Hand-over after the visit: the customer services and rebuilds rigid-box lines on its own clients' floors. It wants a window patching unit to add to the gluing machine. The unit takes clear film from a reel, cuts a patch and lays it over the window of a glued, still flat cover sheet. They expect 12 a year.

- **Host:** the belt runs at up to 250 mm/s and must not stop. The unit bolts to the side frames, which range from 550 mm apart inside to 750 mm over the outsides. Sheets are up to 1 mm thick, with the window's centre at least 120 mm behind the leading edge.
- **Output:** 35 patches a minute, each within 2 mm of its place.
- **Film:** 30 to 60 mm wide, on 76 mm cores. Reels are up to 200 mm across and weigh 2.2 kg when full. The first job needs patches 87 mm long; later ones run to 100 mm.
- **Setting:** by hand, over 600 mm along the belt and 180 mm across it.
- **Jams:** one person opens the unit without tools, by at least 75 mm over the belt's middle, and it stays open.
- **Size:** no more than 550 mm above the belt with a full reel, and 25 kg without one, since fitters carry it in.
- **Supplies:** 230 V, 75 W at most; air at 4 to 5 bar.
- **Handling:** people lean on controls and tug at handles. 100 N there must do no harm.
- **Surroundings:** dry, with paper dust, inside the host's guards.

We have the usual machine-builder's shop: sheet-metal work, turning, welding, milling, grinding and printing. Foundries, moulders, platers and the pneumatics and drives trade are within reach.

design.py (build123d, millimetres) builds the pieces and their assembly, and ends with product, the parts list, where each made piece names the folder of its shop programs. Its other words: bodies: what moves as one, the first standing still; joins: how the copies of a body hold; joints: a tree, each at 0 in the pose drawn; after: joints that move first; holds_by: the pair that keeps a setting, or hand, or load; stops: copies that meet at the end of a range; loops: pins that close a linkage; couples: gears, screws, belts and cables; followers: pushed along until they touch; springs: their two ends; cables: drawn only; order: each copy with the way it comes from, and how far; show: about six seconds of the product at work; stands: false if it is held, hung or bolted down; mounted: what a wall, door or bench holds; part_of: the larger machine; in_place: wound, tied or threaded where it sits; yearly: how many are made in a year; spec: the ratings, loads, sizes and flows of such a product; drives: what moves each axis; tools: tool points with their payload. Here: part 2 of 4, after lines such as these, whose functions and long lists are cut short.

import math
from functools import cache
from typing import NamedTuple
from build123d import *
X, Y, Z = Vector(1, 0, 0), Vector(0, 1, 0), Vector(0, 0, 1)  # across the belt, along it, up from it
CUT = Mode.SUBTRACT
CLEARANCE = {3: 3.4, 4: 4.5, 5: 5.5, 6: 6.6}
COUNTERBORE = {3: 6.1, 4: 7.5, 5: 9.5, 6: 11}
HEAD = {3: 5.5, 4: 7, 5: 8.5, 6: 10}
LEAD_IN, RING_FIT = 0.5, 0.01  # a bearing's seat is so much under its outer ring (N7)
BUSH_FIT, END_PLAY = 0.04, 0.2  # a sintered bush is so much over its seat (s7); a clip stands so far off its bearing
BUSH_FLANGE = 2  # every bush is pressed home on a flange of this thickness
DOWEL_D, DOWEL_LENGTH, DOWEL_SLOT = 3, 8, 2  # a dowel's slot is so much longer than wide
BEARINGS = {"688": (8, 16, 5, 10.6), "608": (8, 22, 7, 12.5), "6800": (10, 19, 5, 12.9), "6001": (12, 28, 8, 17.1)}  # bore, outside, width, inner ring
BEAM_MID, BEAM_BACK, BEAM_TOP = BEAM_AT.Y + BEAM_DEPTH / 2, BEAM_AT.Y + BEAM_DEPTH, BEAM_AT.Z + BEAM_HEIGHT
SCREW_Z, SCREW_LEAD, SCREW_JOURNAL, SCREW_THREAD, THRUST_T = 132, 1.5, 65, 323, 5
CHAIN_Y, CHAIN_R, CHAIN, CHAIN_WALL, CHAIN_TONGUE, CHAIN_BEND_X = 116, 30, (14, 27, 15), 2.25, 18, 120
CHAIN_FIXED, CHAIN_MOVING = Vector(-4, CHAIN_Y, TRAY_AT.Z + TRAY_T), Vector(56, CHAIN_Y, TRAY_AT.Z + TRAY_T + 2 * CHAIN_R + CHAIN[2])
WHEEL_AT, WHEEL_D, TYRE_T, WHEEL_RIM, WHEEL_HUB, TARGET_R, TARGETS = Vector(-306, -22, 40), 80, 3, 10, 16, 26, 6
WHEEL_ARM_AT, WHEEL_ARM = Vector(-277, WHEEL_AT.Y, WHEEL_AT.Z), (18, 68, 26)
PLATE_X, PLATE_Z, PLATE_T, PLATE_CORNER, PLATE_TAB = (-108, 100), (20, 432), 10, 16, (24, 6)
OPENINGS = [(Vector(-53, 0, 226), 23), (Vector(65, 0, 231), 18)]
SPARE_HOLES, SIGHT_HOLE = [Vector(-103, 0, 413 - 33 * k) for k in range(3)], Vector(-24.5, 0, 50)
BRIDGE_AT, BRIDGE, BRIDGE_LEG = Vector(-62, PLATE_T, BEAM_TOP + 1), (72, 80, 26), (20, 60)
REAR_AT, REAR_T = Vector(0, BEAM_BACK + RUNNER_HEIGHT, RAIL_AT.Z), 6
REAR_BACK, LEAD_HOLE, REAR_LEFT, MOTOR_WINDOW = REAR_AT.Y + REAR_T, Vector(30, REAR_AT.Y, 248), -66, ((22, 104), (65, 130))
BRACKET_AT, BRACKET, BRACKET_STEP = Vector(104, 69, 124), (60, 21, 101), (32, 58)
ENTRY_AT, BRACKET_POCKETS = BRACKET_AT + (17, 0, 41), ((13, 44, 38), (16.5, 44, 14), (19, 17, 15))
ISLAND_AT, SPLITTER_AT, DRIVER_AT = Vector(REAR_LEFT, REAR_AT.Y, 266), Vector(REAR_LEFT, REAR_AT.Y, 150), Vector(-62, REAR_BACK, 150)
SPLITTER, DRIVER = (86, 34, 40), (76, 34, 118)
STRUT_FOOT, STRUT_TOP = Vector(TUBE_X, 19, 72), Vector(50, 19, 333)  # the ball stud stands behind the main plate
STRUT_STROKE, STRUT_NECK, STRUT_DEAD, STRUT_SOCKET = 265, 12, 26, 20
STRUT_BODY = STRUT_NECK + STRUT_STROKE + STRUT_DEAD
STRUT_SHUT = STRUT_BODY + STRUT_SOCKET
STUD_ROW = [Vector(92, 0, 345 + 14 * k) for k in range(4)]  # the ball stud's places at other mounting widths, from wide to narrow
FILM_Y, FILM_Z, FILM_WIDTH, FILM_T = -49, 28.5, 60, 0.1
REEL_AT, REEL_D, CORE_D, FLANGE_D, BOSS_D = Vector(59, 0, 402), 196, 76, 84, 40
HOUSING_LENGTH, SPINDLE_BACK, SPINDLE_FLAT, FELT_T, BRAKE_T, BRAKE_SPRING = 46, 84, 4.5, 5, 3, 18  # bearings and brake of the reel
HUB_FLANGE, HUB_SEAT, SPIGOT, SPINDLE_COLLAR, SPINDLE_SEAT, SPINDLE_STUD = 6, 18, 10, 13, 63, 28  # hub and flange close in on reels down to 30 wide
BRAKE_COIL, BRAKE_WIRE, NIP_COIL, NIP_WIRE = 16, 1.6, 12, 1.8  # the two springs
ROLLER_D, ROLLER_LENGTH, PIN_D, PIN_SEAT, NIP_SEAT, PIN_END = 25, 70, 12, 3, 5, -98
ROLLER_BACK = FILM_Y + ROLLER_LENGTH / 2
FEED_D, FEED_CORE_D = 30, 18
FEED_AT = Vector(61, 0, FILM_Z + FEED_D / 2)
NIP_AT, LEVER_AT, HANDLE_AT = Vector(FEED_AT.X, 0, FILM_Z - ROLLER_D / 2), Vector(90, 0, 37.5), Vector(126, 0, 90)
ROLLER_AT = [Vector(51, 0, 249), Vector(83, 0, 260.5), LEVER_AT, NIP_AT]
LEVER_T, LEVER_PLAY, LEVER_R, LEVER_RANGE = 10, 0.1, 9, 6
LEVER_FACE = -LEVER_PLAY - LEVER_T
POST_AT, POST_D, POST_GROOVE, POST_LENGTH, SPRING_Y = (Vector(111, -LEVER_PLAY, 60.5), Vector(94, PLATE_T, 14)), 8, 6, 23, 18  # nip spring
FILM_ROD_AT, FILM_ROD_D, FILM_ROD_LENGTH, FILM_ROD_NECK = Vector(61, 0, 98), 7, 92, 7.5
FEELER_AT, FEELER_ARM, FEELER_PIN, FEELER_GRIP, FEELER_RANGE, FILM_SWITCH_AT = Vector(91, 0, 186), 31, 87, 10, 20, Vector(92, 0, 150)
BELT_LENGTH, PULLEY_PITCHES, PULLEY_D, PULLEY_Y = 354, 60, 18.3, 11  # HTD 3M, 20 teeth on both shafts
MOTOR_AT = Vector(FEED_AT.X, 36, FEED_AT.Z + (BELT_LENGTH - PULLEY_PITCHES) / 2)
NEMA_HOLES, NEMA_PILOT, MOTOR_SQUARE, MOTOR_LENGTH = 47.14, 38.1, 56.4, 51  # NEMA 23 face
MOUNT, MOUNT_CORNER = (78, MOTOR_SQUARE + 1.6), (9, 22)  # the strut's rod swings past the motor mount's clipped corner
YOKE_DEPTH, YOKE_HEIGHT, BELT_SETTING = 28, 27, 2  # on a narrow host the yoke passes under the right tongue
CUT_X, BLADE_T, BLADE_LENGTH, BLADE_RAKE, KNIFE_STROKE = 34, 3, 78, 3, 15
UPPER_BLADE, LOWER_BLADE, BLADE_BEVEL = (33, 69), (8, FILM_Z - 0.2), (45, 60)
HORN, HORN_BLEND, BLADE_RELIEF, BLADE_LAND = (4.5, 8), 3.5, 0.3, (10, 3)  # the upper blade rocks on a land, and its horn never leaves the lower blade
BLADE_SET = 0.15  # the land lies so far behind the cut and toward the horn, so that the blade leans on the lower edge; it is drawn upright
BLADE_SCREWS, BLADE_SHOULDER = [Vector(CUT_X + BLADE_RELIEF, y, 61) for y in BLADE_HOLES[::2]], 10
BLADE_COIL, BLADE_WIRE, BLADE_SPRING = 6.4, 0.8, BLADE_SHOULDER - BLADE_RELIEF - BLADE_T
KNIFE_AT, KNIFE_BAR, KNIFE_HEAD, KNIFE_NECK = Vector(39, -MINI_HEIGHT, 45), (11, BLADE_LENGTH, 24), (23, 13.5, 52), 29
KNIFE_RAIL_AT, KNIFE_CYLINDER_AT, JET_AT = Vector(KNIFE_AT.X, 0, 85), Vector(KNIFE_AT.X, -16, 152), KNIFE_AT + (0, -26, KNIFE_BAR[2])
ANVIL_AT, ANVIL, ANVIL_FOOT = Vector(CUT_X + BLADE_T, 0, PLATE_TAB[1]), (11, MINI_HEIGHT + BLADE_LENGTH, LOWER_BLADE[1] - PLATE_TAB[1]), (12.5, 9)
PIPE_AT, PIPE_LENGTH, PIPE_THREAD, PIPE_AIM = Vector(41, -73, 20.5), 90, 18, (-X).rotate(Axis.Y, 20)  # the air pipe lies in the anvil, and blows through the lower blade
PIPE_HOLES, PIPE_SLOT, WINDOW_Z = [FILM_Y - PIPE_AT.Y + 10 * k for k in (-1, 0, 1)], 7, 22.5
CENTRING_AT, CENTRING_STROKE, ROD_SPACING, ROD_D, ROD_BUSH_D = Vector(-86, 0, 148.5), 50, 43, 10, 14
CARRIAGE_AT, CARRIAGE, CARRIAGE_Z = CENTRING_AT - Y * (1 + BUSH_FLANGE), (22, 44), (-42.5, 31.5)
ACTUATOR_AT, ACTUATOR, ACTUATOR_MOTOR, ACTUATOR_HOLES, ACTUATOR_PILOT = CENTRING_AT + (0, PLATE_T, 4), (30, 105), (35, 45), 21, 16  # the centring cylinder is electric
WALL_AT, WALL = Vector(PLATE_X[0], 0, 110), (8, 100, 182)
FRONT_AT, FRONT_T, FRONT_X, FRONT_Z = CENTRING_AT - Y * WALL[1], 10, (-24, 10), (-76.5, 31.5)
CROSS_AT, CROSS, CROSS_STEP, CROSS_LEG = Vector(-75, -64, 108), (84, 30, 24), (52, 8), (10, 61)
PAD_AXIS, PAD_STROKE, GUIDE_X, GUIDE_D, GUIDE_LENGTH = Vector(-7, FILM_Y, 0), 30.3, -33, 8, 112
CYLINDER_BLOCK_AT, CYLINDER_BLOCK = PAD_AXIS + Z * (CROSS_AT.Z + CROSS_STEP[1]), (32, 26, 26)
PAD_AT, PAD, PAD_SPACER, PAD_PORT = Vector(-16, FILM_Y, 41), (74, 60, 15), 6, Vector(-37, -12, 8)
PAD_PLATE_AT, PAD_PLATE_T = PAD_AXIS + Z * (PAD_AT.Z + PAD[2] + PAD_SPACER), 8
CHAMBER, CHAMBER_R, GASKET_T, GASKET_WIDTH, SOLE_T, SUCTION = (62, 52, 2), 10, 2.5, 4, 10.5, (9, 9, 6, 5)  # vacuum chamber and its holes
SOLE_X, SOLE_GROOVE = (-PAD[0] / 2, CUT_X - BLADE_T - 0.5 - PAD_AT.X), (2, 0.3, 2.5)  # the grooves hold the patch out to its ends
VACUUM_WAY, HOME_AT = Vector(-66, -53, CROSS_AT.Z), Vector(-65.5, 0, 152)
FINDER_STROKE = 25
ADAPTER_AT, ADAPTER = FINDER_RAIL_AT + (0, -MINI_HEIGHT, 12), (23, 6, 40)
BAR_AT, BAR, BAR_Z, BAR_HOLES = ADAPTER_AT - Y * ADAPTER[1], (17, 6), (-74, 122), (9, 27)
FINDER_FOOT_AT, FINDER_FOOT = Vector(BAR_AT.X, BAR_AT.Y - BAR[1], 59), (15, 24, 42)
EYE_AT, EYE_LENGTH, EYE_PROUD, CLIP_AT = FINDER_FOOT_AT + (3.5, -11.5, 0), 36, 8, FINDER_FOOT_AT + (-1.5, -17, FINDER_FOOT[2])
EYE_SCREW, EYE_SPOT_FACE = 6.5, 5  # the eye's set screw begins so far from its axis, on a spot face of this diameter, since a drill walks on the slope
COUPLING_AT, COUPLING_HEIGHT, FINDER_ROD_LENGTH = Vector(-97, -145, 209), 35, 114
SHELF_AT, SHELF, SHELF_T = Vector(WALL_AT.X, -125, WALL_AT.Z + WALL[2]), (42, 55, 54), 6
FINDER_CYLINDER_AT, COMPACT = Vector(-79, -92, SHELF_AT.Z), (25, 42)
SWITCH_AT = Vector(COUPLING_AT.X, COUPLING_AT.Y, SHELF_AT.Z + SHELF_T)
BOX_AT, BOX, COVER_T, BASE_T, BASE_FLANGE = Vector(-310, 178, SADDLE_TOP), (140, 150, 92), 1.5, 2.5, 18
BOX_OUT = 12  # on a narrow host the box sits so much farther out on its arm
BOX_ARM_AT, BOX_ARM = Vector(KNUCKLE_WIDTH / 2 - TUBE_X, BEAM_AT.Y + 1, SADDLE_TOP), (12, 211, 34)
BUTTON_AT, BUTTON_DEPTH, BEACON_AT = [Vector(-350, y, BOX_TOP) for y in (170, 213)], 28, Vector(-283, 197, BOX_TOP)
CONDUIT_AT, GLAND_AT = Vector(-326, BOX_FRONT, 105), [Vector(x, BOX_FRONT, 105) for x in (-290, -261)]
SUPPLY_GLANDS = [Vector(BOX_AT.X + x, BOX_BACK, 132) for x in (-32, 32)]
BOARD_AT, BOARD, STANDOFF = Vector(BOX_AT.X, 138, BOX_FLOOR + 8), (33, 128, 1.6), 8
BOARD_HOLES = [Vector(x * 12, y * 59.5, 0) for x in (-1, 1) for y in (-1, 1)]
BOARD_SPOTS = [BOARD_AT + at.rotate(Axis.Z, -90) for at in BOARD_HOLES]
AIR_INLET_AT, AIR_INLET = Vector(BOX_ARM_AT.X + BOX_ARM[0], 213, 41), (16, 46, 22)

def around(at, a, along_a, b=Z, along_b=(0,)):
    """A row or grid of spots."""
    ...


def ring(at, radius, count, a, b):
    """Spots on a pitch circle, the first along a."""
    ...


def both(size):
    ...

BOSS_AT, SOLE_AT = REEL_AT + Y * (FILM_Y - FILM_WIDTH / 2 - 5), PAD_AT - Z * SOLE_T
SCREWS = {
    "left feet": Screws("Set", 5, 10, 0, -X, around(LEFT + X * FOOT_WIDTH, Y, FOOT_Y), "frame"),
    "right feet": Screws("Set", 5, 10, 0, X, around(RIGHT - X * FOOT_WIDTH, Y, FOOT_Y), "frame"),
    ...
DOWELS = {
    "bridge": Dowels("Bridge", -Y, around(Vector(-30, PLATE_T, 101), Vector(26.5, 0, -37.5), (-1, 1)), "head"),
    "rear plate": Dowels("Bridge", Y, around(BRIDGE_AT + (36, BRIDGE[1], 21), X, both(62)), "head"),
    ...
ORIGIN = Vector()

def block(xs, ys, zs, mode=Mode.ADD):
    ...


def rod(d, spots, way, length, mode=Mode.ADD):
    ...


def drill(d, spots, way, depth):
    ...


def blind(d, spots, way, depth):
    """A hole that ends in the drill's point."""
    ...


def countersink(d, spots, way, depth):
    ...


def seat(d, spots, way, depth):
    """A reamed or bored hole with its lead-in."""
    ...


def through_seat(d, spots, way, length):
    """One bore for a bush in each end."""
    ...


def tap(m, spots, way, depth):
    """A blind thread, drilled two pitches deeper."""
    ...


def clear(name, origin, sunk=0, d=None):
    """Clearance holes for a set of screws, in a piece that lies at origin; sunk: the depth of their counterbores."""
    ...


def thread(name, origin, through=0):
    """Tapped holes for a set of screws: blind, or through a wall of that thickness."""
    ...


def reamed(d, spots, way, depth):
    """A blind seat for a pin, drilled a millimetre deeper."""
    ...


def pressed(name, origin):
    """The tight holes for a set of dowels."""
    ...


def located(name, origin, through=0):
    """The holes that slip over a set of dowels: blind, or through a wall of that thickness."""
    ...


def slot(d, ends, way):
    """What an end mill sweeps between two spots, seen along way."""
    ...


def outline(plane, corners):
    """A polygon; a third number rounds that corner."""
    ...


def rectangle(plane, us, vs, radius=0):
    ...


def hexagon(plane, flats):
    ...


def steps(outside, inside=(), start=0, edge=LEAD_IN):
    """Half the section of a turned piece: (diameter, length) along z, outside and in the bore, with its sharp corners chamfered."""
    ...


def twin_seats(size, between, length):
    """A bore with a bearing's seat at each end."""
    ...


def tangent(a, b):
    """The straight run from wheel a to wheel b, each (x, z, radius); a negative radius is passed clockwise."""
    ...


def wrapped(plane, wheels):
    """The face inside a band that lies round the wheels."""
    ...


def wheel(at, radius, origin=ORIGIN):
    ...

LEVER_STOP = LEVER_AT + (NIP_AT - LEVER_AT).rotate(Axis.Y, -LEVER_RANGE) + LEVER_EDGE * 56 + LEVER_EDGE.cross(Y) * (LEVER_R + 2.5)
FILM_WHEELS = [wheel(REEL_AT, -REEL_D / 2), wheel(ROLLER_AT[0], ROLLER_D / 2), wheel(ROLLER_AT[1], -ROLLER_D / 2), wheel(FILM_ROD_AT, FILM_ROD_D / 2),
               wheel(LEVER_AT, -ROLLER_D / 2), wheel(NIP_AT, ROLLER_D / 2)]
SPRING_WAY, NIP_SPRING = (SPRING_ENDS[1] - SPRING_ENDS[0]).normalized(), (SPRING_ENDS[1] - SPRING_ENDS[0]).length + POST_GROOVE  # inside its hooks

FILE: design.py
def make_wheel():
    with BuildPart() as p:
        revolve(steps([(WHEEL_D - 2 * TYRE_T, WHEEL_RIM), (26, WHEEL_HUB - WHEEL_RIM)], twin_seats("688", 13.5, WHEEL_HUB), edge=0.3), Axis.Z)
        drill(6, ring(ORIGIN, TARGET_R, TARGETS, X, Y), Z, WHEEL_RIM)
    return p.part


def make_tyre():
    with BuildPart() as p:
        revolve(steps([(WHEEL_D, WHEEL_RIM)], [(WHEEL_D - 2 * TYRE_T, WHEEL_RIM)], edge=0), Axis.Z)
    return p.part


def make_wheel_axle():
    """From the wheel's outer face: clip groove, bearing seats, shoulder, a neck in the arm, and an M6 stud."""
    shoulder = WHEEL_ARM_AT.X - WHEEL_AT.X - WHEEL_HUB
    with BuildPart() as p:
        revolve(steps([(8, 2.2), (6, 0.8), (8, END_PLAY + WHEEL_HUB), (10.5, shoulder), (8, WHEEL_ARM[0] - 2), (6, 18)], start=-END_PLAY - 3, edge=0.4), Axis.Z)
    return p.part


# Head

def make_main_plate():
    (x0, x1), (z0, z1), (tab_x, tab_z) = PLATE_X, PLATE_Z, PLATE_TAB
    with BuildPart() as p:
        extrude(outline(Plane.XZ, [(x0, z0), (tab_x, z0, 8), (tab_x, tab_z), (x1, tab_z), (x1, z1 - PLATE_CORNER), (x1 - PLATE_CORNER, z1), (x0 + PLATE_CORNER, z1), (x0, z1 - PLATE_CORNER)]), PLATE_T, dir=Y)
        for at, d in OPENINGS:
            seat(d, [at], Y, PLATE_T)
        seat(34, [REEL_AT], Y, PLATE_T)
        seat(BEARINGS["608"][1] - RING_FIT, [FEED_AT], Y, BEARINGS["608"][2])
        drill(19, [FEED_AT], Y, PLATE_T)
        seat(PIN_D, ROLLER_AT[:3], Y, PIN_SEAT)
        seat(ROD_D, around(CENTRING_AT, Z, both(ROD_SPACING)), Y, PLATE_T)
        reamed(4.97, [LEVER_STOP], Y, 7)
        seat(ACTUATOR_PILOT + 0.03, [ACTUATOR_AT], -Y, PLATE_T)
        drill(8, [FILM_SWITCH_AT], Y, PLATE_T)  # M8x1
        drill(5, [FEELER_AT, Vector(STRUT_TOP.X, 0, STRUT_TOP.Z), *STUD_ROW], Y, PLATE_T)
        drill(6, [Vector(PIPE_AT.X, 0, PIPE_AT.Z), FILM_ROD_AT], Y, PLATE_T)
        drill(3, SPARE_HOLES, Y, PLATE_T)
        drill(5.5, [SIGHT_HOLE], Y, PLATE_T)
        clear("bridge", ORIGIN, sunk=6.2)
        clear("plate post", ORIGIN, sunk=6)
        clear("centring cylinder", ORIGIN, sunk=3.5)
        located("bridge", ORIGIN, through=PLATE_T)
        for name in ("wall", "yoke", "anvil", "knife rail"):
            pressed(name, ORIGIN)
        for name in ("pins", "anvil", "wall"):
            clear(name, ORIGIN)
        for name in ("housing", "yoke", "motor mount", "knife rail", "knife cylinder", "home switch"):
            thread(name, ORIGIN, through=PLATE_T)
    return p.part


def make_bridge():
    # It reaches over the beam from the main plate to the rear plate, and holds the cross screw's nut
    (length, depth, height), (leg, drop) = BRIDGE, BRIDGE_LEG
    nut = Vector(0, BEAM_MID - BRIDGE_AT.Y, SCREW_Z - BRIDGE_AT.Z)
    with BuildPart() as p:
        extrude(outline(Plane.YZ, [(0, -drop), (leg, -drop), (leg, 0), (depth, 0), (depth, height), (0, height)]), length, dir=X)
        drill(10.5, [nut], X, length)
        for name in ("bridge", "rear plate", "nut"):
            thread(name, BRIDGE_AT)
        for name in ("bridge", "rear plate"):
            pressed(name, BRIDGE_AT)
    return p.part


REAR_DOWEL, REAR_SLOT = DOWELS["rear plate"].spots[0] - REAR_AT, around(DOWELS["rear plate"].spots[1] - REAR_AT, X, both(DOWEL_SLOT))


def make_rear_plate():
    # It stands on the runners, and carries valves, regulator and driver; the feed motor and its screws are reached through its window
    # One of the bridge's dowels goes in a hole, the other in a slot that points at it
    (left, right), (low, high) = MOTOR_WINDOW
    with BuildPart() as p:
        extrude(outline(Plane.XZ, [(REAR_LEFT, -20, 4), (50, -20, 4), (98, 30, 8), (164, 30), (164, 88), (right, 88), (right, low, 4), (left, low, 4), (left, high, 4), (98, high, 4),
                                   (98, 216, 8), (REAR_LEFT, 216, 8)]), REAR_T, dir=Y)
        drill(22, [LEAD_HOLE - REAR_AT], Y, REAR_T)
        drill(16.5, [Vector(ENTRY_AT.X, 0, ENTRY_AT.Z - REAR_AT.Z)], Y, REAR_T)
        for name in ("rear plate", "runners", "rear bracket", "island"):
            clear(name, REAR_AT)
        for name in ("splitter", "driver", "regulator", "chain bracket"):
            thread(name, REAR_AT, through=REAR_T)
        seat(DOWEL_D + 0.02, [REAR_DOWEL], Y, REAR_T)
        extrude(slot(DOWEL_D + 0.02, REAR_SLOT, Y), REAR_T, mode=CUT)
        extrude(slot(DOWEL_D + 0.02 + 2 * LEAD_IN, REAR_SLOT, Y), LEAD_IN, taper=45, mode=CUT)
    return p.part


BRACKET_SEAM = around(X * (BRACKET_STEP[0] - 1), Z, (-2, BRACKET_STEP[1] - 2))


def make_rear_bracket():
    """The trunk cable enters the head here, and the ejector sits on its step."""
    (width, depth, height), (step_x, step_z) = BRACKET, BRACKET_STEP
    with BuildPart() as p:
        extrude(outline(Plane.XZ, [(0, 0), (width, 0), (width, height), (step_x, height), (step_x, step_z, 6), (0, step_z)]), depth, dir=Y)
        for d, x, z in BRACKET_POCKETS:
            seat(d, [Vector(x, 0, z)], Y, 3)
        extrude(outline(Plane.XZ, [(width, 0), (width, height), (width - 15, height), (width - 15, height - 11, 3.5), (width - 6, height - 11), (width - 6, 6), (width - 14, 6, 3.5), (width - 14, 0)]),
                3, dir=Y, mode=CUT)
        extrude(slot(2, BRACKET_SEAM, Y), 1, mode=CUT)
        drill(16, [ENTRY_AT - BRACKET_AT], Y, depth)  # M16x1.5
        thread("rear bracket", BRACKET_AT)
        thread("ejector", BRACKET_AT)
    return p.part


def make_reel_housing():
    # It holds the spindle's two bearings behind the main plate
    with BuildPart() as p:
        revolve(steps([(33.97, PLATE_T), (56, 6), (40, HOUSING_LENGTH - PLATE_T - 6)], twin_seats("6001", 24, HOUSING_LENGTH)), Axis.Z)
        drill(CLEARANCE[4], ring(Z * PLATE_T, 24, 3, X, Y), Z, 6)
    return p.part


def make_spindle():
    """From its rear end: M8 for the brake's nut, a flat for the brake disc, clip groove, bearing seats, collar, hub seat with a flat, M8 for the knob."""
    clip = SPINDLE_BACK - HOUSING_LENGTH - 1.3
    with BuildPart() as p:
        revolve(steps([(8, 16), (12, clip - 16), (9, 1.3), (12, HOUSING_LENGTH), (16, SPINDLE_COLLAR), (11.97, SPINDLE_SEAT), (8, SPINDLE_STUD)], start=-SPINDLE_BACK), Axis.Z)
        block((SPINDLE_FLAT, 6), both(12), (16 - SPINDLE_BACK, -HOUSING_LENGTH - 2.5), CUT)
        block((SPINDLE_FLAT, 6), both(12), (SPINDLE_COLLAR + 9, SPINDLE_COLLAR + 36), CUT)
    return p.part


def make_reel_hub():
    """It takes a 76 mm core, and is set along the spindle's flat so that a narrow reel runs in the middle."""
    screw_at = Vector(CORE_D / 2, 0, HUB_FLANGE + HUB_SEAT / 2)
    with BuildPart() as p:
        revolve(steps([(90, HUB_FLANGE), (CORE_D - 0.4, HUB_SEAT)], [(12, HUB_FLANGE + HUB_SEAT)], edge=1), Axis.Z)
        drill(8.5, [screw_at], -X, 16)
        drill(6, [screw_at], -X, CORE_D / 2)
    return p.part


def make_reel_flange():
    with BuildPart() as p:
        revolve(steps([(CORE_D - 0.4, SPIGOT), (FLANGE_D, 5)], [(12.2, SPIGOT + 5)], start=-SPIGOT - 5), Axis.Z)
        tap(3, ring(ORIGIN, 15.5, 3, -X, Y), -Z, 8)
    return p.part


def make_flange_boss():
    with BuildPart() as p:
        revolve(steps([(BOSS_D, 10)], [(12.2, 10)]), Axis.Z)
        drill(CLEARANCE[3], ring(ORIGIN, 15.5, 3, -X, Y), Z, 10)
        drill(COUNTERBORE[3], ring(Z * 6, 15.5, 3, -X, Y), Z, 4)
    return p.part


def make_brake_felt():
    # The brake disc drags on it
    with BuildPart() as p:
        revolve(steps([(40, FELT_T)], [(29, FELT_T)], edge=0), Axis.Z)
    return p.part


def make_brake_disc():
    # The spindle's flat turns it
    with BuildPart() as p:
        rod(40, [ORIGIN], Z, BRAKE_T)
        drill(12.3, [ORIGIN], Z, BRAKE_T)
        block((SPINDLE_FLAT + 0.15, 7), both(10), (0, BRAKE_T))
    return p.part



def make_brake_spring():
    # The spindle's nut sets its force
    with BuildPart() as p:
        revolve(steps([(BRAKE_COIL, BRAKE_SPRING)], [(BRAKE_COIL - 2 * BRAKE_WIRE, BRAKE_SPRING)], edge=0), Axis.Z)
    return p.part


def make_nip_spring():
    # It pulls the nip shut
    with BuildPart() as p:
        revolve(steps([(NIP_COIL, NIP_SPRING)], [(NIP_COIL - 2 * NIP_WIRE, NIP_SPRING)], edge=0), Axis.Z)
    return p.part


def make_blade_spring():
    # Two of them press the upper blade on the lower
    with BuildPart() as p:
        revolve(steps([(BLADE_COIL, BLADE_SPRING)], [(BLADE_COIL - 2 * BLADE_WIRE, BLADE_SPRING)], edge=0), Axis.Z)
    return p.part


def make_roller():
    with BuildPart() as p:
        revolve(steps([(ROLLER_D, ROLLER_LENGTH)], twin_seats("6800", 16, ROLLER_LENGTH)), Axis.Z)
    return p.part


def make_roller_pin():
    """Its root stands in the main plate; the lowest one is also the lever's pivot."""
    neck = LEVER_T + 2 * LEVER_PLAY
    with BuildPart() as p:
        revolve(steps([(PIN_D - 0.02, PIN_SEAT + neck), (15, 2.6), (12, -ROLLER_BACK - neck - 2.6), (10, ROLLER_BACK - PIN_END)]), Axis.Z)
        tap(5, [ORIGIN], Z, 12.5)
    return p.part


def make_nip_pin():
    with BuildPart() as p:
        revolve(steps([(PIN_D - 0.02, NIP_SEAT + LEVER_FACE - ROLLER_BACK), (10, ROLLER_BACK - PIN_END)]), Axis.Z)
        tap(5, [ORIGIN], Z, 12.5)
    return p.part


def make_roller_collar():
    """Its nose bears on the inner ring only."""
    with BuildPart() as p:
        revolve(steps([(12.5, 1), (20, 8)], [(10.03, 9)], edge=0.4), Axis.Z)
        drill(4, [Vector(10, 0, 5)], -X, 10)
    return p.part


def make_nip_lever():
    at = LEVER_AT - Y * LEVER_PLAY
    with BuildPart() as p:
        extrude(wrapped(Plane.XZ, [wheel(NIP_AT, LEVER_R, at), wheel(LEVER_AT, 13, at), wheel(HANDLE_AT, LEVER_R, at)]), LEVER_T, dir=-Y)
        seat(PIN_D + 0.01, [-Y * LEVER_T], Y, LEVER_T)
        seat(PIN_D, [NIP_AT - LEVER_AT - Y * LEVER_T], Y, NIP_SEAT)
        drill(6, [HANDLE_AT - LEVER_AT], -Y, LEVER_T)
        clear("nip pin", at)
        clear("lever post", at, sunk=LEVER_T - 4)
    return p.part


def make_spring_post():
    # A groove for the spring's hook at either height
    low, high = SPRING_Y - POST_AT[1].Y, SPRING_Y - POST_AT[0].Y
    with BuildPart() as p:
        revolve(steps([(POST_D, low - 1), (POST_GROOVE, 2), (POST_D, high - low - 2), (POST_GROOVE, 2), (POST_D, POST_LENGTH - high - 1)], edge=0.3), Axis.Z)
        tap(4, [ORIGIN], Z, 9.5)
    return p.part


def make_film_rod():
    """Its M6 stud is locked in the main plate by a nut."""
    with BuildPart() as p:
        revolve(steps([(6, PLATE_T - 1 + FILM_ROD_NECK), (FILM_ROD_D, FILM_ROD_LENGTH - FILM_ROD_NECK)], start=1 - PLATE_T, edge=0.3), Axis.Z)
        tap(4, [Z * FILM_ROD_LENGTH], -Z, 8)
    return p.part


def make_feeler_arm():
    """It leans on the film by its pin; without film it swings down in front of the switch."""
    with BuildPart() as p:
        extrude(wrapped(Plane.XY, [(0, 0, 6.5), (FEELER_ARM, 0, 6.5)]), 3, dir=-Z)
        rod(11, [ORIGIN], -Z, 7.7)
        drill(6.03, [ORIGIN], -Z, 7.7)
        rod(8, [X * FEELER_ARM], Z, FEELER_GRIP)
        reamed(2.97, [Vector(FEELER_ARM, 0, FEELER_GRIP)], -Z, FEELER_GRIP)
    return p.part


def make_feed_shaft():
    """From its rear end: clip groove, bearing seats with the pulley's flat between them, shoulder, core."""
    back = PLATE_T + YOKE_DEPTH + END_PLAY
    with BuildPart() as p:
        revolve(steps([(8, 2.2), (6, 0.8), (8, back), (11, -ROLLER_BACK - 1), (FEED_CORE_D, ROLLER_LENGTH + 3)], start=-back - 3, edge=0.4), Axis.Z)
        block((3.5, 4), both(8), (-PULLEY_Y - 18, -PULLEY_Y - 8), CUT)
    return p.part


def make_feed_sleeve():
    """Rubber of 60 Shore A, turned true to its bore."""
    with BuildPart() as p:
        revolve(steps([(FEED_D, ROLLER_LENGTH)], [(FEED_CORE_D, ROLLER_LENGTH)]), Axis.Z)
    return p.part


def make_feed_yoke():
    # It straddles the pulley with the feed shaft's rear bearing
    _, outside, width, _ = BEARINGS["608"]
    with BuildPart() as p:
        block(both(44), (0, YOKE_DEPTH), both(YOKE_HEIGHT))
        block(both(26), (0, YOKE_DEPTH - width - 2), both(YOKE_HEIGHT), CUT)
        seat(outside - RING_FIT, [Y * YOKE_DEPTH], -Y, width)
        drill(19, [Y * YOKE_DEPTH], -Y, width + 2)
        clear("yoke", FEED_AT + Y * PLATE_T)
        located("yoke", FEED_AT + Y * PLATE_T)
    return p.part


MOUNT_SLOTS = [around(at - MOTOR_AT, Z, both(2 * BELT_SETTING)) for at in SCREWS["motor mount"].spots]


def make_motor_mount():
    # Its slots let the belt be tightened
    depth, (left, right), (low, high) = MOTOR_AT.Y - PLATE_T, both(MOUNT[0]), both(MOUNT[1])
    with BuildPart() as p:
        extrude(outline(Plane.XZ, [(left, low), (right, low), (right, high - MOUNT_CORNER[1]), (right - MOUNT_CORNER[0], high), (left, high)]), depth, dir=-Y)
        block(both(30), (-depth, -6), both(60), CUT)
        seat(NEMA_PILOT + 0.05, [ORIGIN], -Y, 2)
        drill(24, [ORIGIN], -Y, 6)
        thread("motor", MOTOR_AT)
        for ends in MOUNT_SLOTS:
            extrude(slot(6, ends, -Y), depth, mode=CUT)
    return p.part


# Knife

def blade_edge(rake, start=0):
    """The two ends of a blade's edge in the blade's own plane; it begins so far from the rear end."""
    return [Vector(start - BLADE_LENGTH / 2, 0), Vector(BLADE_LENGTH / 2, (BLADE_LENGTH - start) * math.tan(math.radians(rake)))]


UPPER_EDGE, LOWER_EDGE = blade_edge(BLADE_RAKE, HORN[0] + HORN_BLEND), blade_edge(0)


def bevel(edge, degrees):
    """The flat that shears lies on z = 0, and the bevel rises from the edge."""
    a, b = edge
    extrude(outline(Plane(a, x_dir=Z.cross(b - a), z_dir=b - a), [(0, 0), (BLADE_T / math.tan(math.radians(degrees)), BLADE_T), (0, BLADE_T)]), 2 * BLADE_LENGTH, dir=b - a, mode=CUT)


def make_upper_blade():
    """It floats on two shoulder screws. Its horn slides on the lower blade and leads the raked edge onto it, as in scissors."""
    (a, b), rear, height = UPPER_EDGE, -BLADE_LENGTH / 2, UPPER_BLADE[1] - UPPER_BLADE[0]
    with BuildPart() as p:
        extrude(outline(Plane.XY, [(rear, -HORN[1]), (rear + HORN[0], -HORN[1]), (rear + HORN[0], 0, HORN_BLEND - 0.1), (a.X, a.Y), (b.X, b.Y), (b.X, height), (rear, height)]), BLADE_T, dir=Z)
        bevel(UPPER_EDGE, BLADE_BEVEL[0])
        drill(4.2, [Vector(FILM_Y - at.Y, at.Z - UPPER_BLADE[0]) for at in BLADE_SCREWS], Z, BLADE_T)
    return p.part

def make_lower_blade():
    """Its screws lie flush, and the air pipe blows through its three windows."""
    holes = [Vector(FILM_Y - at.Y, LOWER_BLADE[1] - at.Z) for at in SCREWS["lower blade"].spots]
    with BuildPart() as p:
        block(both(BLADE_LENGTH), (0, LOWER_BLADE[1] - LOWER_BLADE[0]), (0, BLADE_T))
        bevel(LOWER_EDGE, BLADE_BEVEL[1])
        drill(CLEARANCE[3], holes, Z, BLADE_T)
        countersink(6.72, holes, Z, 1.86)
        drill(3.2, [Vector(FILM_Y - PIPE_AT.Y - along, LOWER_BLADE[1] - WINDOW_Z) for along in PIPE_HOLES], Z, BLADE_T)
    return p.part


def make_knife_bar():
    """It carries the upper blade, and a jet that holds the film's end down on the anvil while the feed stands."""
    (width, length, height), face = KNIFE_BAR, CUT_X - KNIFE_AT.X
    sides = (face + BLADE_RELIEF, face + width)
    with BuildPart() as p:
        block(sides, (-length, 0), (0, height))
        block((face + BLADE_SET, sides[0]), (-length / 2, BLADE_LAND[0] - length / 2), (height - BLADE_LAND[1], height))
        block(sides, (-KNIFE_HEAD[1], 0), (height, KNIFE_NECK))
        block(both(KNIFE_HEAD[0]), (-KNIFE_HEAD[1], 0), (KNIFE_NECK, KNIFE_HEAD[2]))
        tap(6, [Vector(0, KNIFE_CYLINDER_AT.Y - KNIFE_AT.Y, KNIFE_HEAD[2])], -Z, 12)
        tap(5, [JET_AT - KNIFE_AT], -Z, 6)
        drill(2.5, [JET_AT - KNIFE_AT], -Z, height)
        drill(3, [at - KNIFE_AT for at in BLADE_SCREWS], X, width)
        clear("knife bar", KNIFE_AT)
    return p.part


def make_anvil():
    """Its foot stands square on the main plate, and its slot takes the air pipe."""
    (width, length, height), (foot, sole), pipe = ANVIL, ANVIL_FOOT, Vector(PIPE_AT.X, 0, PIPE_AT.Z) - ANVIL_AT
    with BuildPart() as p:
        block((0, width), (-length, 0), (0, height))
        block((-foot, 0), (-sole, 0), (0, height))
        extrude(slot(PIPE_SLOT, around(Z * pipe.Z, -Y, (sole + 5, length + 5)), X), pipe.X + PIPE_SLOT / 2, mode=CUT)
        drill(CLEARANCE[6], [pipe], -Y, sole + 5)
        thread("anvil", ANVIL_AT)
        drill(SCREWS["anvil"].m, [SCREWS["anvil"].spots[1] - ANVIL_AT], -Y, PLATE_T + sole)  # the foot is tapped through
        thread("lower blade", ANVIL_AT, through=width)
        located("anvil", ANVIL_AT)
    return p.part


def make_air_pipe():
    # Its jets carry the limp film from the knife along the pad; it is turned to aim, and locked by its elbow
    with BuildPart() as p:
        revolve(steps([(6, PIPE_LENGTH)], [(3, PIPE_LENGTH)], edge=0), Axis.Z)
        tap(4, [ORIGIN], Z, 7.5)
        drill(1.2, around(ORIGIN, Z, PIPE_HOLES), X, 3)
    return p.part


# Centring carriage and pad

def make_wall():
    with BuildPart() as p:
        block((0, WALL[0]), (-WALL[1], 0), (0, WALL[2]))
        extrude(rectangle(Plane.YZ, (-72, -24), (28, 156), 12), WALL[0], dir=X, mode=CUT)
        thread("wall", WALL_AT)
        thread("front plate", WALL_AT)
        thread("shelf", WALL_AT, through=WALL[0])
        located("wall", WALL_AT)
    return p.part


def make_front_plate():
    (left, right), (low, high) = FRONT_X, FRONT_Z
    with BuildPart() as p:
        extrude(outline(Plane.XZ, [(left - 9, low), (right, low), (right, high), (left, high), (left, low + 32, 6), (left - 9, low + 21)]), FRONT_T, dir=-Y)
        seat(ROD_D, around(-Y * FRONT_T, Z, both(ROD_SPACING)), Y, FRONT_T)
        clear("front plate", FRONT_AT, sunk=4.5)
        thread("finder rail", FRONT_AT, through=FRONT_T)
        thread("rods", FRONT_AT, through=FRONT_X[1])
        pressed("finder rail", FRONT_AT)
    return p.part


def make_carriage():
    with BuildPart() as p:
        block(both(CARRIAGE[0]), (-CARRIAGE[1], 0), CARRIAGE_Z)
        through_seat(ROD_BUSH_D, around(ORIGIN, Z, both(ROD_SPACING)), -Y, CARRIAGE[1])
        clear("centring piston", CARRIAGE_AT, sunk=CARRIAGE[1])
        thread("cross bracket", CARRIAGE_AT)
        pressed("cross bracket", CARRIAGE_AT)
    return p.part


def make_cross_bracket():
    (length, depth, height), (step_x, step_z), (leg, reach) = CROSS, CROSS_STEP, CROSS_LEG
    with BuildPart() as p:
        extrude(outline(Plane.XY, [(0, 0), (length, 0), (length, depth), (leg, depth, 5.5), (leg, reach), (0, reach)]), height, dir=Z)
        block((step_x, length), (0, depth), (step_z, height), CUT)
        seat(12, [Vector(GUIDE_X - CROSS_AT.X, FILM_Y - CROSS_AT.Y, height)], -Z, height)
        drill(8.5, [Vector(PAD_AXIS.X, FILM_Y, CROSS_AT.Z) - CROSS_AT], Z, step_z)
        drill(10.5, [VACUUM_WAY - CROSS_AT], Z, height)
        clear("cross bracket", CROSS_AT)
        clear("cylinder block", CROSS_AT)
        located("cross bracket", CROSS_AT)
        located("cylinder block", CROSS_AT)
    return p.part


def make_cylinder_block():
    with BuildPart() as p:
        block(both(CYLINDER_BLOCK[0]), both(CYLINDER_BLOCK[1]), (0, CYLINDER_BLOCK[2]))
        drill(16, [ORIGIN], Z, CYLINDER_BLOCK[2])  # M16x1.5, the nose of an ISO 6432 cylinder
        thread("cylinder block", CYLINDER_BLOCK_AT)
        thread("tube post", CYLINDER_BLOCK_AT, through=CYLINDER_BLOCK[0] / 2)
        pressed("cylinder block", CYLINDER_BLOCK_AT)
    return p.part


def make_pad_plate():
    with BuildPart() as p:
        extrude(rectangle(Plane.XY, (-45, 25), both(24), 4), PAD_PLATE_T, dir=Z)
        drill(6, [ORIGIN], Z, PAD_PLATE_T)
        seat(GUIDE_D, [Vector(GUIDE_X - PAD_AXIS.X, 0, PAD_PLATE_T)], -Z, PAD_PLATE_T)
        thread("guide rod", PAD_PLATE_AT, through=12)
        clear("pad", PAD_PLATE_AT)
    return p.part


def make_pad():
    with BuildPart() as p:
        block(both(PAD[0]), both(PAD[1]), (0, PAD[2]))
        extrude(rectangle(Plane.XY, both(CHAMBER[0]), both(CHAMBER[1]), CHAMBER_R), CHAMBER[2], dir=Z, mode=CUT)
        tap(5, [PAD_PORT], X, 6)
        blind(3.4, [PAD_PORT], X, 18)
        drill(2.8, [Vector(PAD_PORT.X + 14, PAD_PORT.Y, 0)], Z, PAD_PORT.Z)
        thread("pad", PAD_AT)
        thread("sole", PAD_AT)
    return p.part


def make_pad_gasket():
    # It lines the vacuum chamber inside the screws, and the sole squeezes it by a fifth
    with BuildPart() as p:
        for inset, mode in ((0.2, Mode.ADD), (GASKET_WIDTH, CUT)):
            extrude(rectangle(Plane.XY, both(CHAMBER[0] - 2 * inset), both(CHAMBER[1] - 2 * inset), CHAMBER_R - inset), GASKET_T, dir=Z, mode=mode)
    return p.part


SOLE_GROOVES = [around(Y * SUCTION[1] * (k - (SUCTION[3] - 1) / 2), X, (SOLE_X[0] + SOLE_GROOVE[2], SOLE_X[1] - SOLE_GROOVE[2])) for k in range(SUCTION[3])]


def make_pad_sole():
    """A size part, as long as the patch and coated with PTFE: for patches to 110 a longer one goes on the same four screws."""
    spots = [Vector(q.X - SOLE_AT.X, q.Y - SOLE_AT.Y) for q in SCREWS["sole"].spots]
    with BuildPart() as p:
        block(SOLE_X, both(PAD[1]), (0, SOLE_T))
        for ends in SOLE_GROOVES:
            extrude(slot(SOLE_GROOVE[0], ends, Z), SOLE_GROOVE[1], mode=CUT)
        with Locations(Z * 2), GridLocations(*SUCTION):
            Hole(0.5)
            Cone(0.5, 1.25, 0.45, align=(Align.CENTER, Align.CENTER, Align.MAX), mode=CUT)
            Cylinder(1.25, SOLE_T, align=(Align.CENTER, Align.CENTER, Align.MIN), mode=CUT)
        drill(CLEARANCE[3], spots, Z, SOLE_T)
        countersink(7.5, spots, Z, 2.2)
    return p.part


# Finder

def make_finder_adapter():
    # It joins the narrow bar to the runner's hole pattern
    width, thickness, height = ADAPTER
    with BuildPart() as p:
        block(both(width), (-thickness, 0), both(height))
        clear("adapter", ADAPTER_AT, sunk=thickness - 2.5)
        thread("finder bar", ADAPTER_AT, through=thickness)
    return p.part


def make_finder_bar():
    with BuildPart() as p:
        block(both(BAR[0]), (-BAR[1], 0), BAR_Z)
        clear("finder bar", BAR_AT, sunk=3)
        clear("finder foot", BAR_AT)
        clear("coupling", BAR_AT)
    return p.part


EYE_SPOT = SCREWS["eye"].spots[0] - FINDER_FOOT_AT


def make_finder_foot():
    """The eye stands out of its sole and looks for the sheet's edge; a set screw locks it, and its lead leaves at the top."""
    width, depth, height = FINDER_FOOT
    with BuildPart() as p:
        extrude(outline(Plane.XY, [(-width / 2, 0), (-width / 2, -depth), (0, -depth), (width / 2, 7 - depth), (width / 2, 0)]), height, dir=Z)
        drill(5, [EYE_AT - FINDER_FOOT_AT], Z, height)  # M5x0.5
        drill(CLEARANCE[5], [EYE_AT - FINDER_FOOT_AT + Z * 10], Z, height)
        blind(2.5, around(Vector(-3.5, -depth, height / 2), Z, both(30)), Y, 2.5)
        drill(EYE_SPOT_FACE, [EYE_SPOT], -Y, depth)
        thread("eye", FINDER_FOOT_AT, through=EYE_SCREW)
        thread("finder foot", FINDER_FOOT_AT)
        thread("eye clip", FINDER_FOOT_AT)
    return p.part


def make_coupling():
    """Its nose holds the switch rod; its wing reaches round the bar to the cylinder."""
    back, piston = BAR_AT.Y - BAR[1] - COUPLING_AT.Y, FINDER_CYLINDER_AT - COUPLING_AT
    left, right, end = piston.X - 6.5, piston.X + 8, piston.Y + 8
    flank = tangent((0, 0, 6.5), (right, 25, 0))[0]
    with BuildPart() as p:
        extrude(outline(Plane.XY, [(-6.5, back), (-6.5, 0), (flank.X, flank.Y), (right, 25), (right, end), (left, end), (left, back, 6.5)]), COUPLING_HEIGHT, dir=Z)
        rod(13, [ORIGIN], Z, COUPLING_HEIGHT)
        drill(6.03, [ORIGIN], Z, COUPLING_HEIGHT)
        tap(5, [Vector(piston.X, piston.Y, COUPLING_HEIGHT)], -Z, 10.5)
        thread("coupling", COUPLING_AT)
        thread("finder rod", COUPLING_AT, through=6.5)
    return p.part


def make_finder_rod():
    with BuildPart() as p:
        revolve(steps([(6, FINDER_ROD_LENGTH)]), Axis.Z)
    return p.part


def make_switch_shelf():
    width, depth, drop = SHELF
    with BuildPart() as p:
        extrude(outline(Plane.XZ, [(-SHELF_T, -drop), (0, -drop), (0, 0), (width, 0), (width, SHELF_T), (-SHELF_T, SHELF_T)]), depth, dir=Y)
        clear("shelf", SHELF_AT)
        clear("finder cylinder", SHELF_AT)
        thread("switch", SHELF_AT, through=SHELF_T)
    return p.part


# Control box

def channel(plane, width, height, t):
    """The section of a sheet with both edges folded to +v, at an inner radius of one thickness."""
    w = width / 2
    right = [(w, 0, 2 * t), (w, height), (w - t, height), (w - t, t, t)]
    return outline(plane, right + [(-u, *rest) for u, *rest in right[::-1]])


BASE_WIDTH, BASE_HEIGHT = BOX[0] - 2 * COVER_T, BOX[2] - COVER_T
BASE_ENDS, BASE_SIDES, END_WALL = BASE_WIDTH - 4 * BASE_T - 1, BOX[1] - 4 * BASE_T - 1, BASE_WIDTH - 0.4  # the lengths of its bends, and the width of its walls


def make_box_arm():
    # It carries the control box on the knuckle, so that the box stays up when the saddle's clamp is undone
    width, length, height = BOX_ARM
    with BuildPart() as p:
        block((0, width), (0, length), (-height, 0))
        clear("box arm", BOX_ARM_AT)
        for name in ("box", "din rail", "air inlet"):
            thread(name, BOX_ARM_AT)
    return p.part


def make_box_base():
    """Floor, front and rear wall, and two low flanges for the cover. All leads from outside end on it, and its sides lie open once the cover is off."""
    with BuildPart() as p:
        extrude(channel(Plane.YZ, BOX[1], 3 * BASE_T, BASE_T), BASE_ENDS / 2, both=True)
        extrude(channel(Plane.XZ, BASE_WIDTH, BASE_FLANGE, BASE_T), BASE_SIDES / 2, both=True)
        for s in (-1, 1):
            extrude(rectangle(Plane.XZ.offset(s * BOX[1] / 2), both(END_WALL), (3 * BASE_T, BASE_HEIGHT), COVER_T), BASE_T, dir=Y * s)
        drill(20.3, [CONDUIT_AT - BOX_AT], Y, BASE_T)
        drill(16.3, [at - BOX_AT for at in GLAND_AT], Y, BASE_T)
        drill(12.3, [at - BOX_AT for at in SUPPLY_GLANDS], -Y, BASE_T)
        drill(3, [at - BOX_AT - Z * STANDOFF for at in BOARD_SPOTS], -Z, BASE_T)
        for name in ("box", "din rail"):
            clear(name, BOX_AT)
            clear(name, BOX_AT - X * BOX_OUT)
        for name in ("earth", "cover left", "cover right", "supply"):
            thread(name, BOX_AT, through=BASE_T)
    return p.part


def make_box_cover():
    """Top and both sides."""
    at = BOX_AT + Z * BOX[2]
    with BuildPart() as p:
        extrude(channel(Plane(ORIGIN, x_dir=X, z_dir=Y), BOX[0], BOX[2], COVER_T), BOX[1] / 2, both=True)
        drill(22.5, [q - at for q in BUTTON_AT], -Z, COVER_T)
        drill(12, [BEACON_AT - at], -Z, COVER_T)
        for name in ("beacon", "cover earth", "cover left", "cover right"):
            clear(name, at)
    return p.part


def make_interface_board():
    # Fuse, stop relay and terminals
    with BuildPart() as p:
        block(both(BOARD[0]), both(BOARD[1]), (0, BOARD[2]))
        drill(3.2, BOARD_HOLES, Z, BOARD[2])
    return p.part


# Bought parts

@cache
def screw(kind, m, length):
    key = {3: 2.5, 4: 3, 5: 4, 6: 5} if kind == "Cap" else {3: 1.5, 4: 2, 5: 2.5, 6: 3} if kind == "Set" else {3: 2, 4: 2.5, 5: 3}
    head, top = {
        "Cap": ([(m / 2, 0), (HEAD.get(m, 0) / 2, 0), (HEAD.get(m, 0) / 2, 0.9 * m), (HEAD.get(m, 0) / 2 - 0.1 * m, m)], m),
        "Button": ([(m / 2, 0), (0.95 * m, 0), (0.95 * m, 0.1 * m), (0.75 * m, 0.37 * m), (0.4 * m, 0.55 * m)], 0.55 * m),
        "Flat": ([(m / 2, -0.62 * m), (1.12 * m, 0)], 0),
        "Set": ([(m / 2, 0)], 0)}[kind]
    with BuildPart() as p:
        revolve(outline(Plane.XZ, [(0, -length), (0.38 * m, -length), (m / 2, 0.12 * m - length), *head, (0, top)]), Axis.Z)
        extrude(hexagon(Plane.XY.offset(top), key[m]), -(0.55 if kind == "Cap" else 0.4) * m, mode=CUT)
    return p.part


def nut(m, flats, height, insert=0):
    with BuildPart() as p:
        extrude(hexagon(Plane.XY, flats), height)
        if insert:
            rod(flats - 1, [Z * height], Z, insert)
        drill(m, [ORIGIN], Z, height + insert)
    return p.part


def round_part(outside, inside=(), start=0, edge=0):
    """Bushes, spacers, washers, collars, pins, plugs and bearing rings."""
    with BuildPart() as p:
        revolve(steps(outside, inside, start, edge), Axis.Z)
    return p.part


def sleeve(bore, d, length):
    return round_part([(d, length)], [(bore, length)])


def bush(bore, d, length, flange):
    """A flanged bush, from the mouth of its seat."""
    return round_part([(flange, BUSH_FLANGE), (d + BUSH_FIT, length - BUSH_FLANGE)], [(bore, length)], start=-BUSH_FLANGE)


def inner_ring(size):
    bore, _, width, d = BEARINGS[size]
    return sleeve(bore, d, width)


def outer_ring(size):
    _, d, width, bore = BEARINGS[size]
    return sleeve(bore + 0.1, d, width)


def clip(groove, d, t):
    with BuildPart() as p:
        revolve(steps([(d, t)], [(groove, t)], edge=0), Axis.Z)
        block((0, d), both(groove), (0, t), CUT)
    return p.part


def shoulder_screw(length, stud, d=6, head_d=10, head=4.5):
    with BuildPart() as p:
        revolve(steps([(d - 1, stud), (d - 0.02, length), (head_d, head)], start=-stud, edge=0.4), Axis.Z)
        extrude(hexagon(Plane.XY.offset(length + head), d / 2), -0.55 * head, mode=CUT)
    return p.part


def make_latch():
    with BuildPart() as p:
        rod(8, [ORIGIN], Z, 16)
        extrude(hexagon(Plane.XY.offset(16), 10), 5)
        drill(4.05, [ORIGIN], Z, 21)
    return p.part


def make_ball_stud():
    with BuildPart() as p:
        rod(5, [-Z * 8], Z, 15)
        extrude(hexagon(Plane.XY, 8), 2.5)
        with Locations(Z * (STRUT_TOP.Y - PLATE_T)):
            Sphere(4)
    return p.part


def make_strut_tube():
    with BuildPart() as p:
        revolve(steps([(7, STRUT_NECK - 4), (15, STRUT_BODY - STRUT_NECK)], start=4, edge=1), Axis.Z)
        rod(14, [-Y * 3.8], Y, 7.6)
        drill(6.05, [-Y * 4], Y, 8)
        drill(12.1, [Z * (STRUT_NECK + 2)], Z, STRUT_STROKE + 4)
        drill(6.1, [Z * (STRUT_NECK + 2)], Z, STRUT_BODY)
    return p.part


def make_strut_rod():
    piston = STRUT_NECK + 6 - STRUT_SHUT
    with BuildPart() as p:
        revolve(steps([(12, 4), (6, -piston - STRUT_SOCKET), (10, STRUT_SOCKET - 4)], start=piston - 4, edge=0), Axis.Z)
        rod(14, [-Y * 5], Y, 11.5)
        Sphere(4.03, mode=CUT)
        drill(6.5, [ORIGIN], -Y, 5)
    return p.part


def rail_section(width, height, play=0):
    w, h, waist = width / 2 + play, height + play, width / 2 - width / 8 + play
    right = [(w, 0), (w, 0.5 * height + play), (waist, 0.5 * height + play), (waist, 0.75 * height - play), (w, 0.75 * height - play), (w, h)]
    return outline(Plane.YZ, right + [(-u, v) for u, v in right[::-1]])


def rail(width, height, length, holes, m, floor):
    with BuildPart() as p:
        extrude(rail_section(width, height), length / 2, both=True)
        drill(CLEARANCE[m], around(ORIGIN, X, holes), Z, height)
        drill(COUNTERBORE[m], around(Z * floor, X, holes), Z, height)
    return p.part


def runner(section, length, width, heights, holes, m, depth):
    with BuildPart() as p:
        block(both(length), both(width), heights)
        extrude(rail_section(*section, play=0.03), length, both=True, mode=CUT)
        drill(m, around(Z * heights[1], X, both(holes[0]), Y, both(holes[1])), -Z, depth)
    return p.part


def make_lead_nut():
    with BuildPart() as p:
        revolve(steps([(22, 3.5), (10.2, 11.5)], [(8, 15)], start=-3.5, edge=0), Axis.Z)
        drill(3.5, around(ORIGIN, X, both(16)), -Z, 3.5)
    return p.part


def knob(d, lobes, height, hub_d, hub, bore, depth):
    """A hub with a fluted grip."""
    flute = 0.55 * math.pi * d / lobes
    with BuildPart() as p:
        revolve(steps([(hub_d, hub), (d, height)], edge=1), Axis.Z)
        drill(2 * flute, ring(Z * hub, d / 2 + 0.76 * flute, lobes, X, Y), Z, height)
        drill(bore, [ORIGIN], Z, depth)
    return p.part


def make_handle():
    with BuildPart() as p:
        revolve(outline(Plane.XZ, [(0, -7), (3, -7), (3, 0), (8.5, 0), (10, 46, 5), (0, 46)]), Axis.Z)
    return p.part


def barrel(bore, stroke, port):
    """An ISO 6432 cylinder from its front face: M16x1.5 nose, M5 ports toward port, rear eye."""
    cap, length = (20, 55 + stroke) if bore == 16 else (19, 50 + stroke)
    with BuildPart() as p:
        revolve(steps([(16, 17), (cap, 16), (bore + 1.3, length - 32), (cap, 16), (16, 17)], start=-17), Axis.Z)
        for s in (-1, 1):
            block(both(16), (6 * s, 8 * s), (length, length + 17), CUT)
        drill(6.1, [Vector(0, -8, length + 9)], Y, 16)
        drill(bore, [Z * 17], Z, stroke + 8)
        drill(6.1, [-Z * 17], Z, 34)
        drill(5, around(port * cap / 2, Z, (8, length - 8)), -port, 5)
    return p.part


def piston_rod(bore, stroke, reach):
    return round_part([(6, reach + 17 + stroke), (bore - 0.1, 8)], start=-reach)


def make_electric_cylinder():
    """From its front face: pilot, body with the ball screw, stepper motor."""
    (side, length), (motor, motor_length) = ACTUATOR, ACTUATOR_MOTOR
    with BuildPart() as p:
        extrude(rectangle(Plane.XY, both(side), both(side), 3), length)
        extrude(rectangle(Plane.XY.offset(length), both(motor), both(motor), 4), motor_length)
        rod(ACTUATOR_PILOT, [ORIGIN], -Z, 3)
        drill(12.1, [-Z * 3], Z, CENTRING_STROKE + 24)
        drill(3, around(ORIGIN, X, both(ACTUATOR_HOLES), Y, both(ACTUATOR_HOLES)), Z, 8)
    return p.part


ACTUATOR_REACH = ACTUATOR_AT.Y - CARRIAGE_AT.Y


def make_electric_rod():
    length = ACTUATOR_REACH + CENTRING_STROKE + 20
    with BuildPart() as p:
        revolve(steps([(12, length)], start=-ACTUATOR_REACH), Axis.Z)
        drill(5, [-Z * ACTUATOR_REACH], Z, 13)
    return p.part


def make_compact_cylinder():
    side, length = COMPACT
    with BuildPart() as p:
        extrude(rectangle(Plane.XY, both(side), both(side), 2), -length)
        drill(12, [-Z * 6], -Z, FINDER_STROKE + 5)
        drill(6.1, [-Z * 6], -Z, length)
        drill(4, around(ORIGIN, X - Y, both(15.5)), -Z, 8)
        drill(5, around(-Y * side / 2, -Z, (9, length - 7)), Y, 5)
    return p.part


def fitting(reach, tube, needle=0):
    """A push-in elbow with an M5 stud, its mouth along x; with a needle it is a flow regulator."""
    with BuildPart() as p:
        rod(5, [-Z * 4], Z, 5)
        extrude(hexagon(Plane.XY, 8), 4)
        revolve(steps([(7, reach - 9), (10, 11), *([(5, 3), (7.5, needle - 3)] if needle else [])], start=4), Axis.Z)
        rod(8.5, [Z * reach], X, 8)
        rod(tube + 4.5, [Vector(7, 0, reach)], X, 12)
        drill(tube + 0.1, [Vector(19, 0, reach)], -X, 9)
    return p.part


def make_air_elbow():
    """G1/4 for tube 8, its mouth along x."""
    with BuildPart() as p:
        revolve(steps([(13.2, 8), (14, 22)], start=-8), Axis.Z)
        extrude(hexagon(Plane.XY, 17), 5)
        rod(13.5, [Z * 15], X, 22)
        drill(8.1, [Vector(22, 0, 15)], -X, 12)
    return p.part


def make_air_inlet():
    """A hand valve with a push-in mouth at each end."""
    thickness, length, height = AIR_INLET
    with BuildPart() as p:
        extrude(rectangle(Plane.YZ, both(length - 14), both(height), 2), thickness, dir=X)
        rod(14, [Vector(thickness / 2, -length / 2, 2)], Y, length)
        rod(13, [Vector(thickness, 0, 2)], X, 12)
        for s in (-1, 1):
            drill(8.1, [Vector(thickness / 2, s * length / 2, 2)], -Y * s, 12)
        clear("air inlet", AIR_INLET_AT)
    return p.part


def make_chain_end():
    """The energy chain leaves its link toward x; trunk and hose are tied down on its tongue."""
    length, width, height = CHAIN
    with BuildPart() as p:
        block((-CHAIN_TONGUE, 0), both(width), (0, CHAIN_WALL))
        block((0, length), both(width), (0, height))
        block((0, length), both(width - 2 * CHAIN_WALL), (CHAIN_WALL, height - CHAIN_WALL), CUT)
        clear("fixed chain end", CHAIN_FIXED)
    return p.part


def make_cable_tie():
    """It is drawn tight round two tubes of 6."""
    with BuildPart() as p:
        for d, mode in ((7.6, Mode.ADD), (5.6, CUT)):
            extrude(slot(d, around(ORIGIN, X, both(6)), Z), 1.25, both=True, mode=mode)
        block((6.3, 10.3), both(4), both(4.5))
    return p.part


def make_pipe_elbow():
    with BuildPart() as p:
        extrude(hexagon(Plane.XY, 10), 8)
        rod(9.5, [Z * 8], Z, 10)
        rod(8.5, [Z * 13], X, 19)
        drill(6, [ORIGIN], Z, 8)
        drill(4.1, [Vector(19, 0, 13)], -X, 9)
    return p.part


def make_jet_fitting():
    with BuildPart() as p:
        revolve(steps([(5, 4), (8, 8), (9.5, 12)], [(2.5, 14), (6.1, 10)], start=-4), Axis.Z)
        extrude(hexagon(Plane.XY, 9), 5)
        drill(2.5, [ORIGIN], Z, 5)
    return p.part


def reed(d):
    """A reed switch in a clip that grips a barrel of diameter d from the front."""
    with BuildPart() as p:
        block(both(d + 4), (-d / 2 - 3, 4), both(12))
        block((0, d / 2 + 9), (-d / 2 - 3, -d / 2 + 3), both(8))
        rod(6.5, [Vector(0, -d / 2 - 5, -10)], Z, 20)
        rod(4.5, [Vector(d / 2 + 5, -d / 2 - 3, 0)], -Y, 1.5)
        drill(d, [-Z * 10], Z, 20)
        block(both(d), (0, 4), both(12), CUT)
    return p.part


def make_sensor_plug():
    with BuildPart() as p:
        revolve(steps([(18, 8), (14, 22)], edge=1), Axis.Z)
        rod(11, [Z * 22], X, 18)
        drill(12, [ORIGIN], Z, 7.5)
    return p.part


def make_eye_clip():
    """It takes the pull off the eye's lead."""
    lead = Vector(EYE_AT.X - CLIP_AT.X, EYE_AT.Y - CLIP_AT.Y)
    with BuildPart() as p:
        extrude(wrapped(Plane.XY, [(0, 0, 5.5), (lead.X, lead.Y, 2.8)]), 1, dir=Z)
        rod(4.6, [lead], Z, 4)
        drill(6.4, [ORIGIN], Z, 1)
        drill(2.3, [lead], Z, 4)
    return p.part


def make_switch_body():
    with BuildPart() as p:
        extrude(rectangle(Plane.XZ.offset(-10), both(26), (0, 25), 2), 58, dir=Y)
        rod(16, [Vector(0, 68, 12.5)], Y, 12)
        extrude(rectangle(Plane.XY.offset(25), both(23), (36, 66), 2), 1.5, dir=Z)
        rod(4, around(Vector(0, 13.5, 25), X, both(18)), Z, 1.8)
        clear("switch", SWITCH_AT, sunk=5)
    return p.part


def make_switch_head():
    with BuildPart() as p:
        extrude(rectangle(Plane.XZ.offset(-10), both(22), (2, 24), 2), 20, dir=-Y)
        drill(6.05, [Z * 2], Z, 8)
        rod(4, around(Vector(0, -10, 13), X, both(16), Z, both(16)), -Y, 1.5)
    return p.part


def make_home_switch():
    with BuildPart() as p:
        extrude(rectangle(Plane.XZ, both(17), both(22), 1), 14, dir=-Y)
        clear("home switch", HOME_AT)
    return p.part


def make_motor():
    corner = MOTOR_SQUARE / 2 - NEMA_HOLES / 2 + 5
    with BuildPart() as p:
        extrude(rectangle(Plane.XZ, both(MOTOR_SQUARE), both(MOTOR_SQUARE), 4), MOTOR_LENGTH, dir=Y)
        for x in (-1, 1):
            for z in (-1, 1):
                block([x * (MOTOR_SQUARE / 2 - u) for u in (0, corner)], (5, MOTOR_LENGTH), [z * (MOTOR_SQUARE / 2 - u) for u in (0, corner)], CUT)
        rod(NEMA_PILOT, [ORIGIN], -Y, 1.6)
        drill(8.05, [-Y * 2], Y, 44)
        drill(20.1, [Y * 8], Y, 30.1)
        clear("motor", MOTOR_AT, d=5.2)
    return p.part


def make_motor_shaft():
    with BuildPart() as p:
        revolve(steps([(8, 29.05), (20, 30), (8, 3.5)], start=-21, edge=0), Axis.Z)
        block((3.5, 4), both(8), (-21, -5), CUT)
    return p.part


def make_pulley():
    # Pulley and belt are drawn without their teeth
    with BuildPart() as p:
        revolve(steps([(22, 1), (PULLEY_D, 10), (22, 6)], [(8, 17)], edge=0), Axis.Z)
        drill(3, [Vector(11, 0, 14)], -X, 11)
    return p.part


def make_belt():
    wheels = lambda d: [(0, 0, d / 2), (0, MOTOR_AT.Z - FEED_AT.Z, d / 2)]
    with BuildPart() as p:
        extrude(wrapped(Plane.XZ, wheels(PULLEY_D + 3)), 9, dir=Y)
        extrude(wrapped(Plane.XZ, wheels(PULLEY_D)), 9, dir=Y, mode=CUT)
    return p.part


def make_film():
    """The web from the reel to the knife, about the reel's axis."""
    def side(off):
        wheels = [(x - REEL_AT.X, z - REEL_AT.Z, r + math.copysign(FILM_T / 2, r) + off) for x, z, r in FILM_WHEELS]
        runs = [tangent(a, b) for a, b in zip(wheels, wheels[1:])]
        level = wheels[-1][1] + wheels[-1][2]
        return runs + [[Vector(wheels[-1][0], level), Vector(CUT_X + 1 - REEL_AT.X, level)]]
    sides = [side(off) for off in both(FILM_T)]
    with BuildPart() as p:
        with BuildSketch(Plane.XZ):
            with BuildLine():
                for runs in sides:
                    for (a, b), after in zip(runs, runs[1:] + [None]):
                        Line(a, b)
                        if after:
                            TangentArc(b, after[0], tangent=b - a)
                Line(sides[0][0][0], sides[1][0][0])
                Line(sides[0][-1][1], sides[1][-1][1])
            make_face()
        extrude(amount=FILM_WIDTH / 2, both=True)
    return p.part


ISLAND_PORTS = {name: Vector(10 + 16 * valve, -32 + 14 * row, 0) for name, (valve, row) in {
    "pad down": (0, 0), "pad up": (0, 1), "finder up": (1, 0), "finder down": (1, 1), "pipe": (2, 0), "knife down": (3, 0), "knife up": (3, 1), "jet": (4, 0), "air": (5, 0), "ejector": (5, 1)}.items()}
JET_REGULATORS = [Vector(ISLAND_PORTS[name].X, -25, 40) for name in ("pipe", "jet")]


def make_island():
    with BuildPart() as p:
        block((0, 100), (-42, 0), (0, 14))
        block((0, 100), (-10, 0), (0, 44))
        for k in range(6):
            block((3 + 16 * k, 17 + 16 * k), (-40, -10), (14, 40))
        for name, port in ISLAND_PORTS.items():
            drill(4.1 if name.startswith(("finder", "knife", "pipe")) else 6.1, [port], Z, 8)
        drill(10, JET_REGULATORS, -Z, 10)  # M10x1
        thread("island", ISLAND_AT)
    return p.part


SPLITTER_PORTS, TRUNK_PORT = around(Vector(7, -25, SPLITTER[2] + 6), X, range(0, 49, 12), Y, (0, 16)), Vector(74, -17, SPLITTER[2] + 14)


def make_splitter():
    """A terminal box, with a gland for the trunk and one for each lead."""
    width, depth, height = SPLITTER
    with BuildPart() as p:
        extrude(rectangle(Plane.XZ, (0, width), (0, height), 2), depth, dir=-Y)
        rod(10, SPLITTER_PORTS, -Z, 6)
        rod(18, [TRUNK_PORT], -Z, 14)
        clear("splitter", SPLITTER_AT, sunk=4)
    return p.part


def make_driver():
    width, depth, height = DRIVER
    with BuildPart() as p:
        block((0, width), (0, 3), (0, height))
        block((0, width - 10), (0, depth), (10, height - 10))
        block((width - 10, width), (12, 26), (16, height - 16))
        clear("driver", DRIVER_AT)
    return p.part


def make_dump_valve():
    """Its G1/4 nipple goes into the regulator's outlet; it has its coil on top and its silencer below."""
    with BuildPart() as p:
        block((-30, 0), (-18, 20), both(34))
        rod(13.2, [ORIGIN], X, 8)
        block((-26, -4), (-8, 20), (17, 47))
        rod(14, [Vector(-15, 6, -17)], -Z, 12)
        drill(6.1, [-X * 30], X, 8)
    return p.part
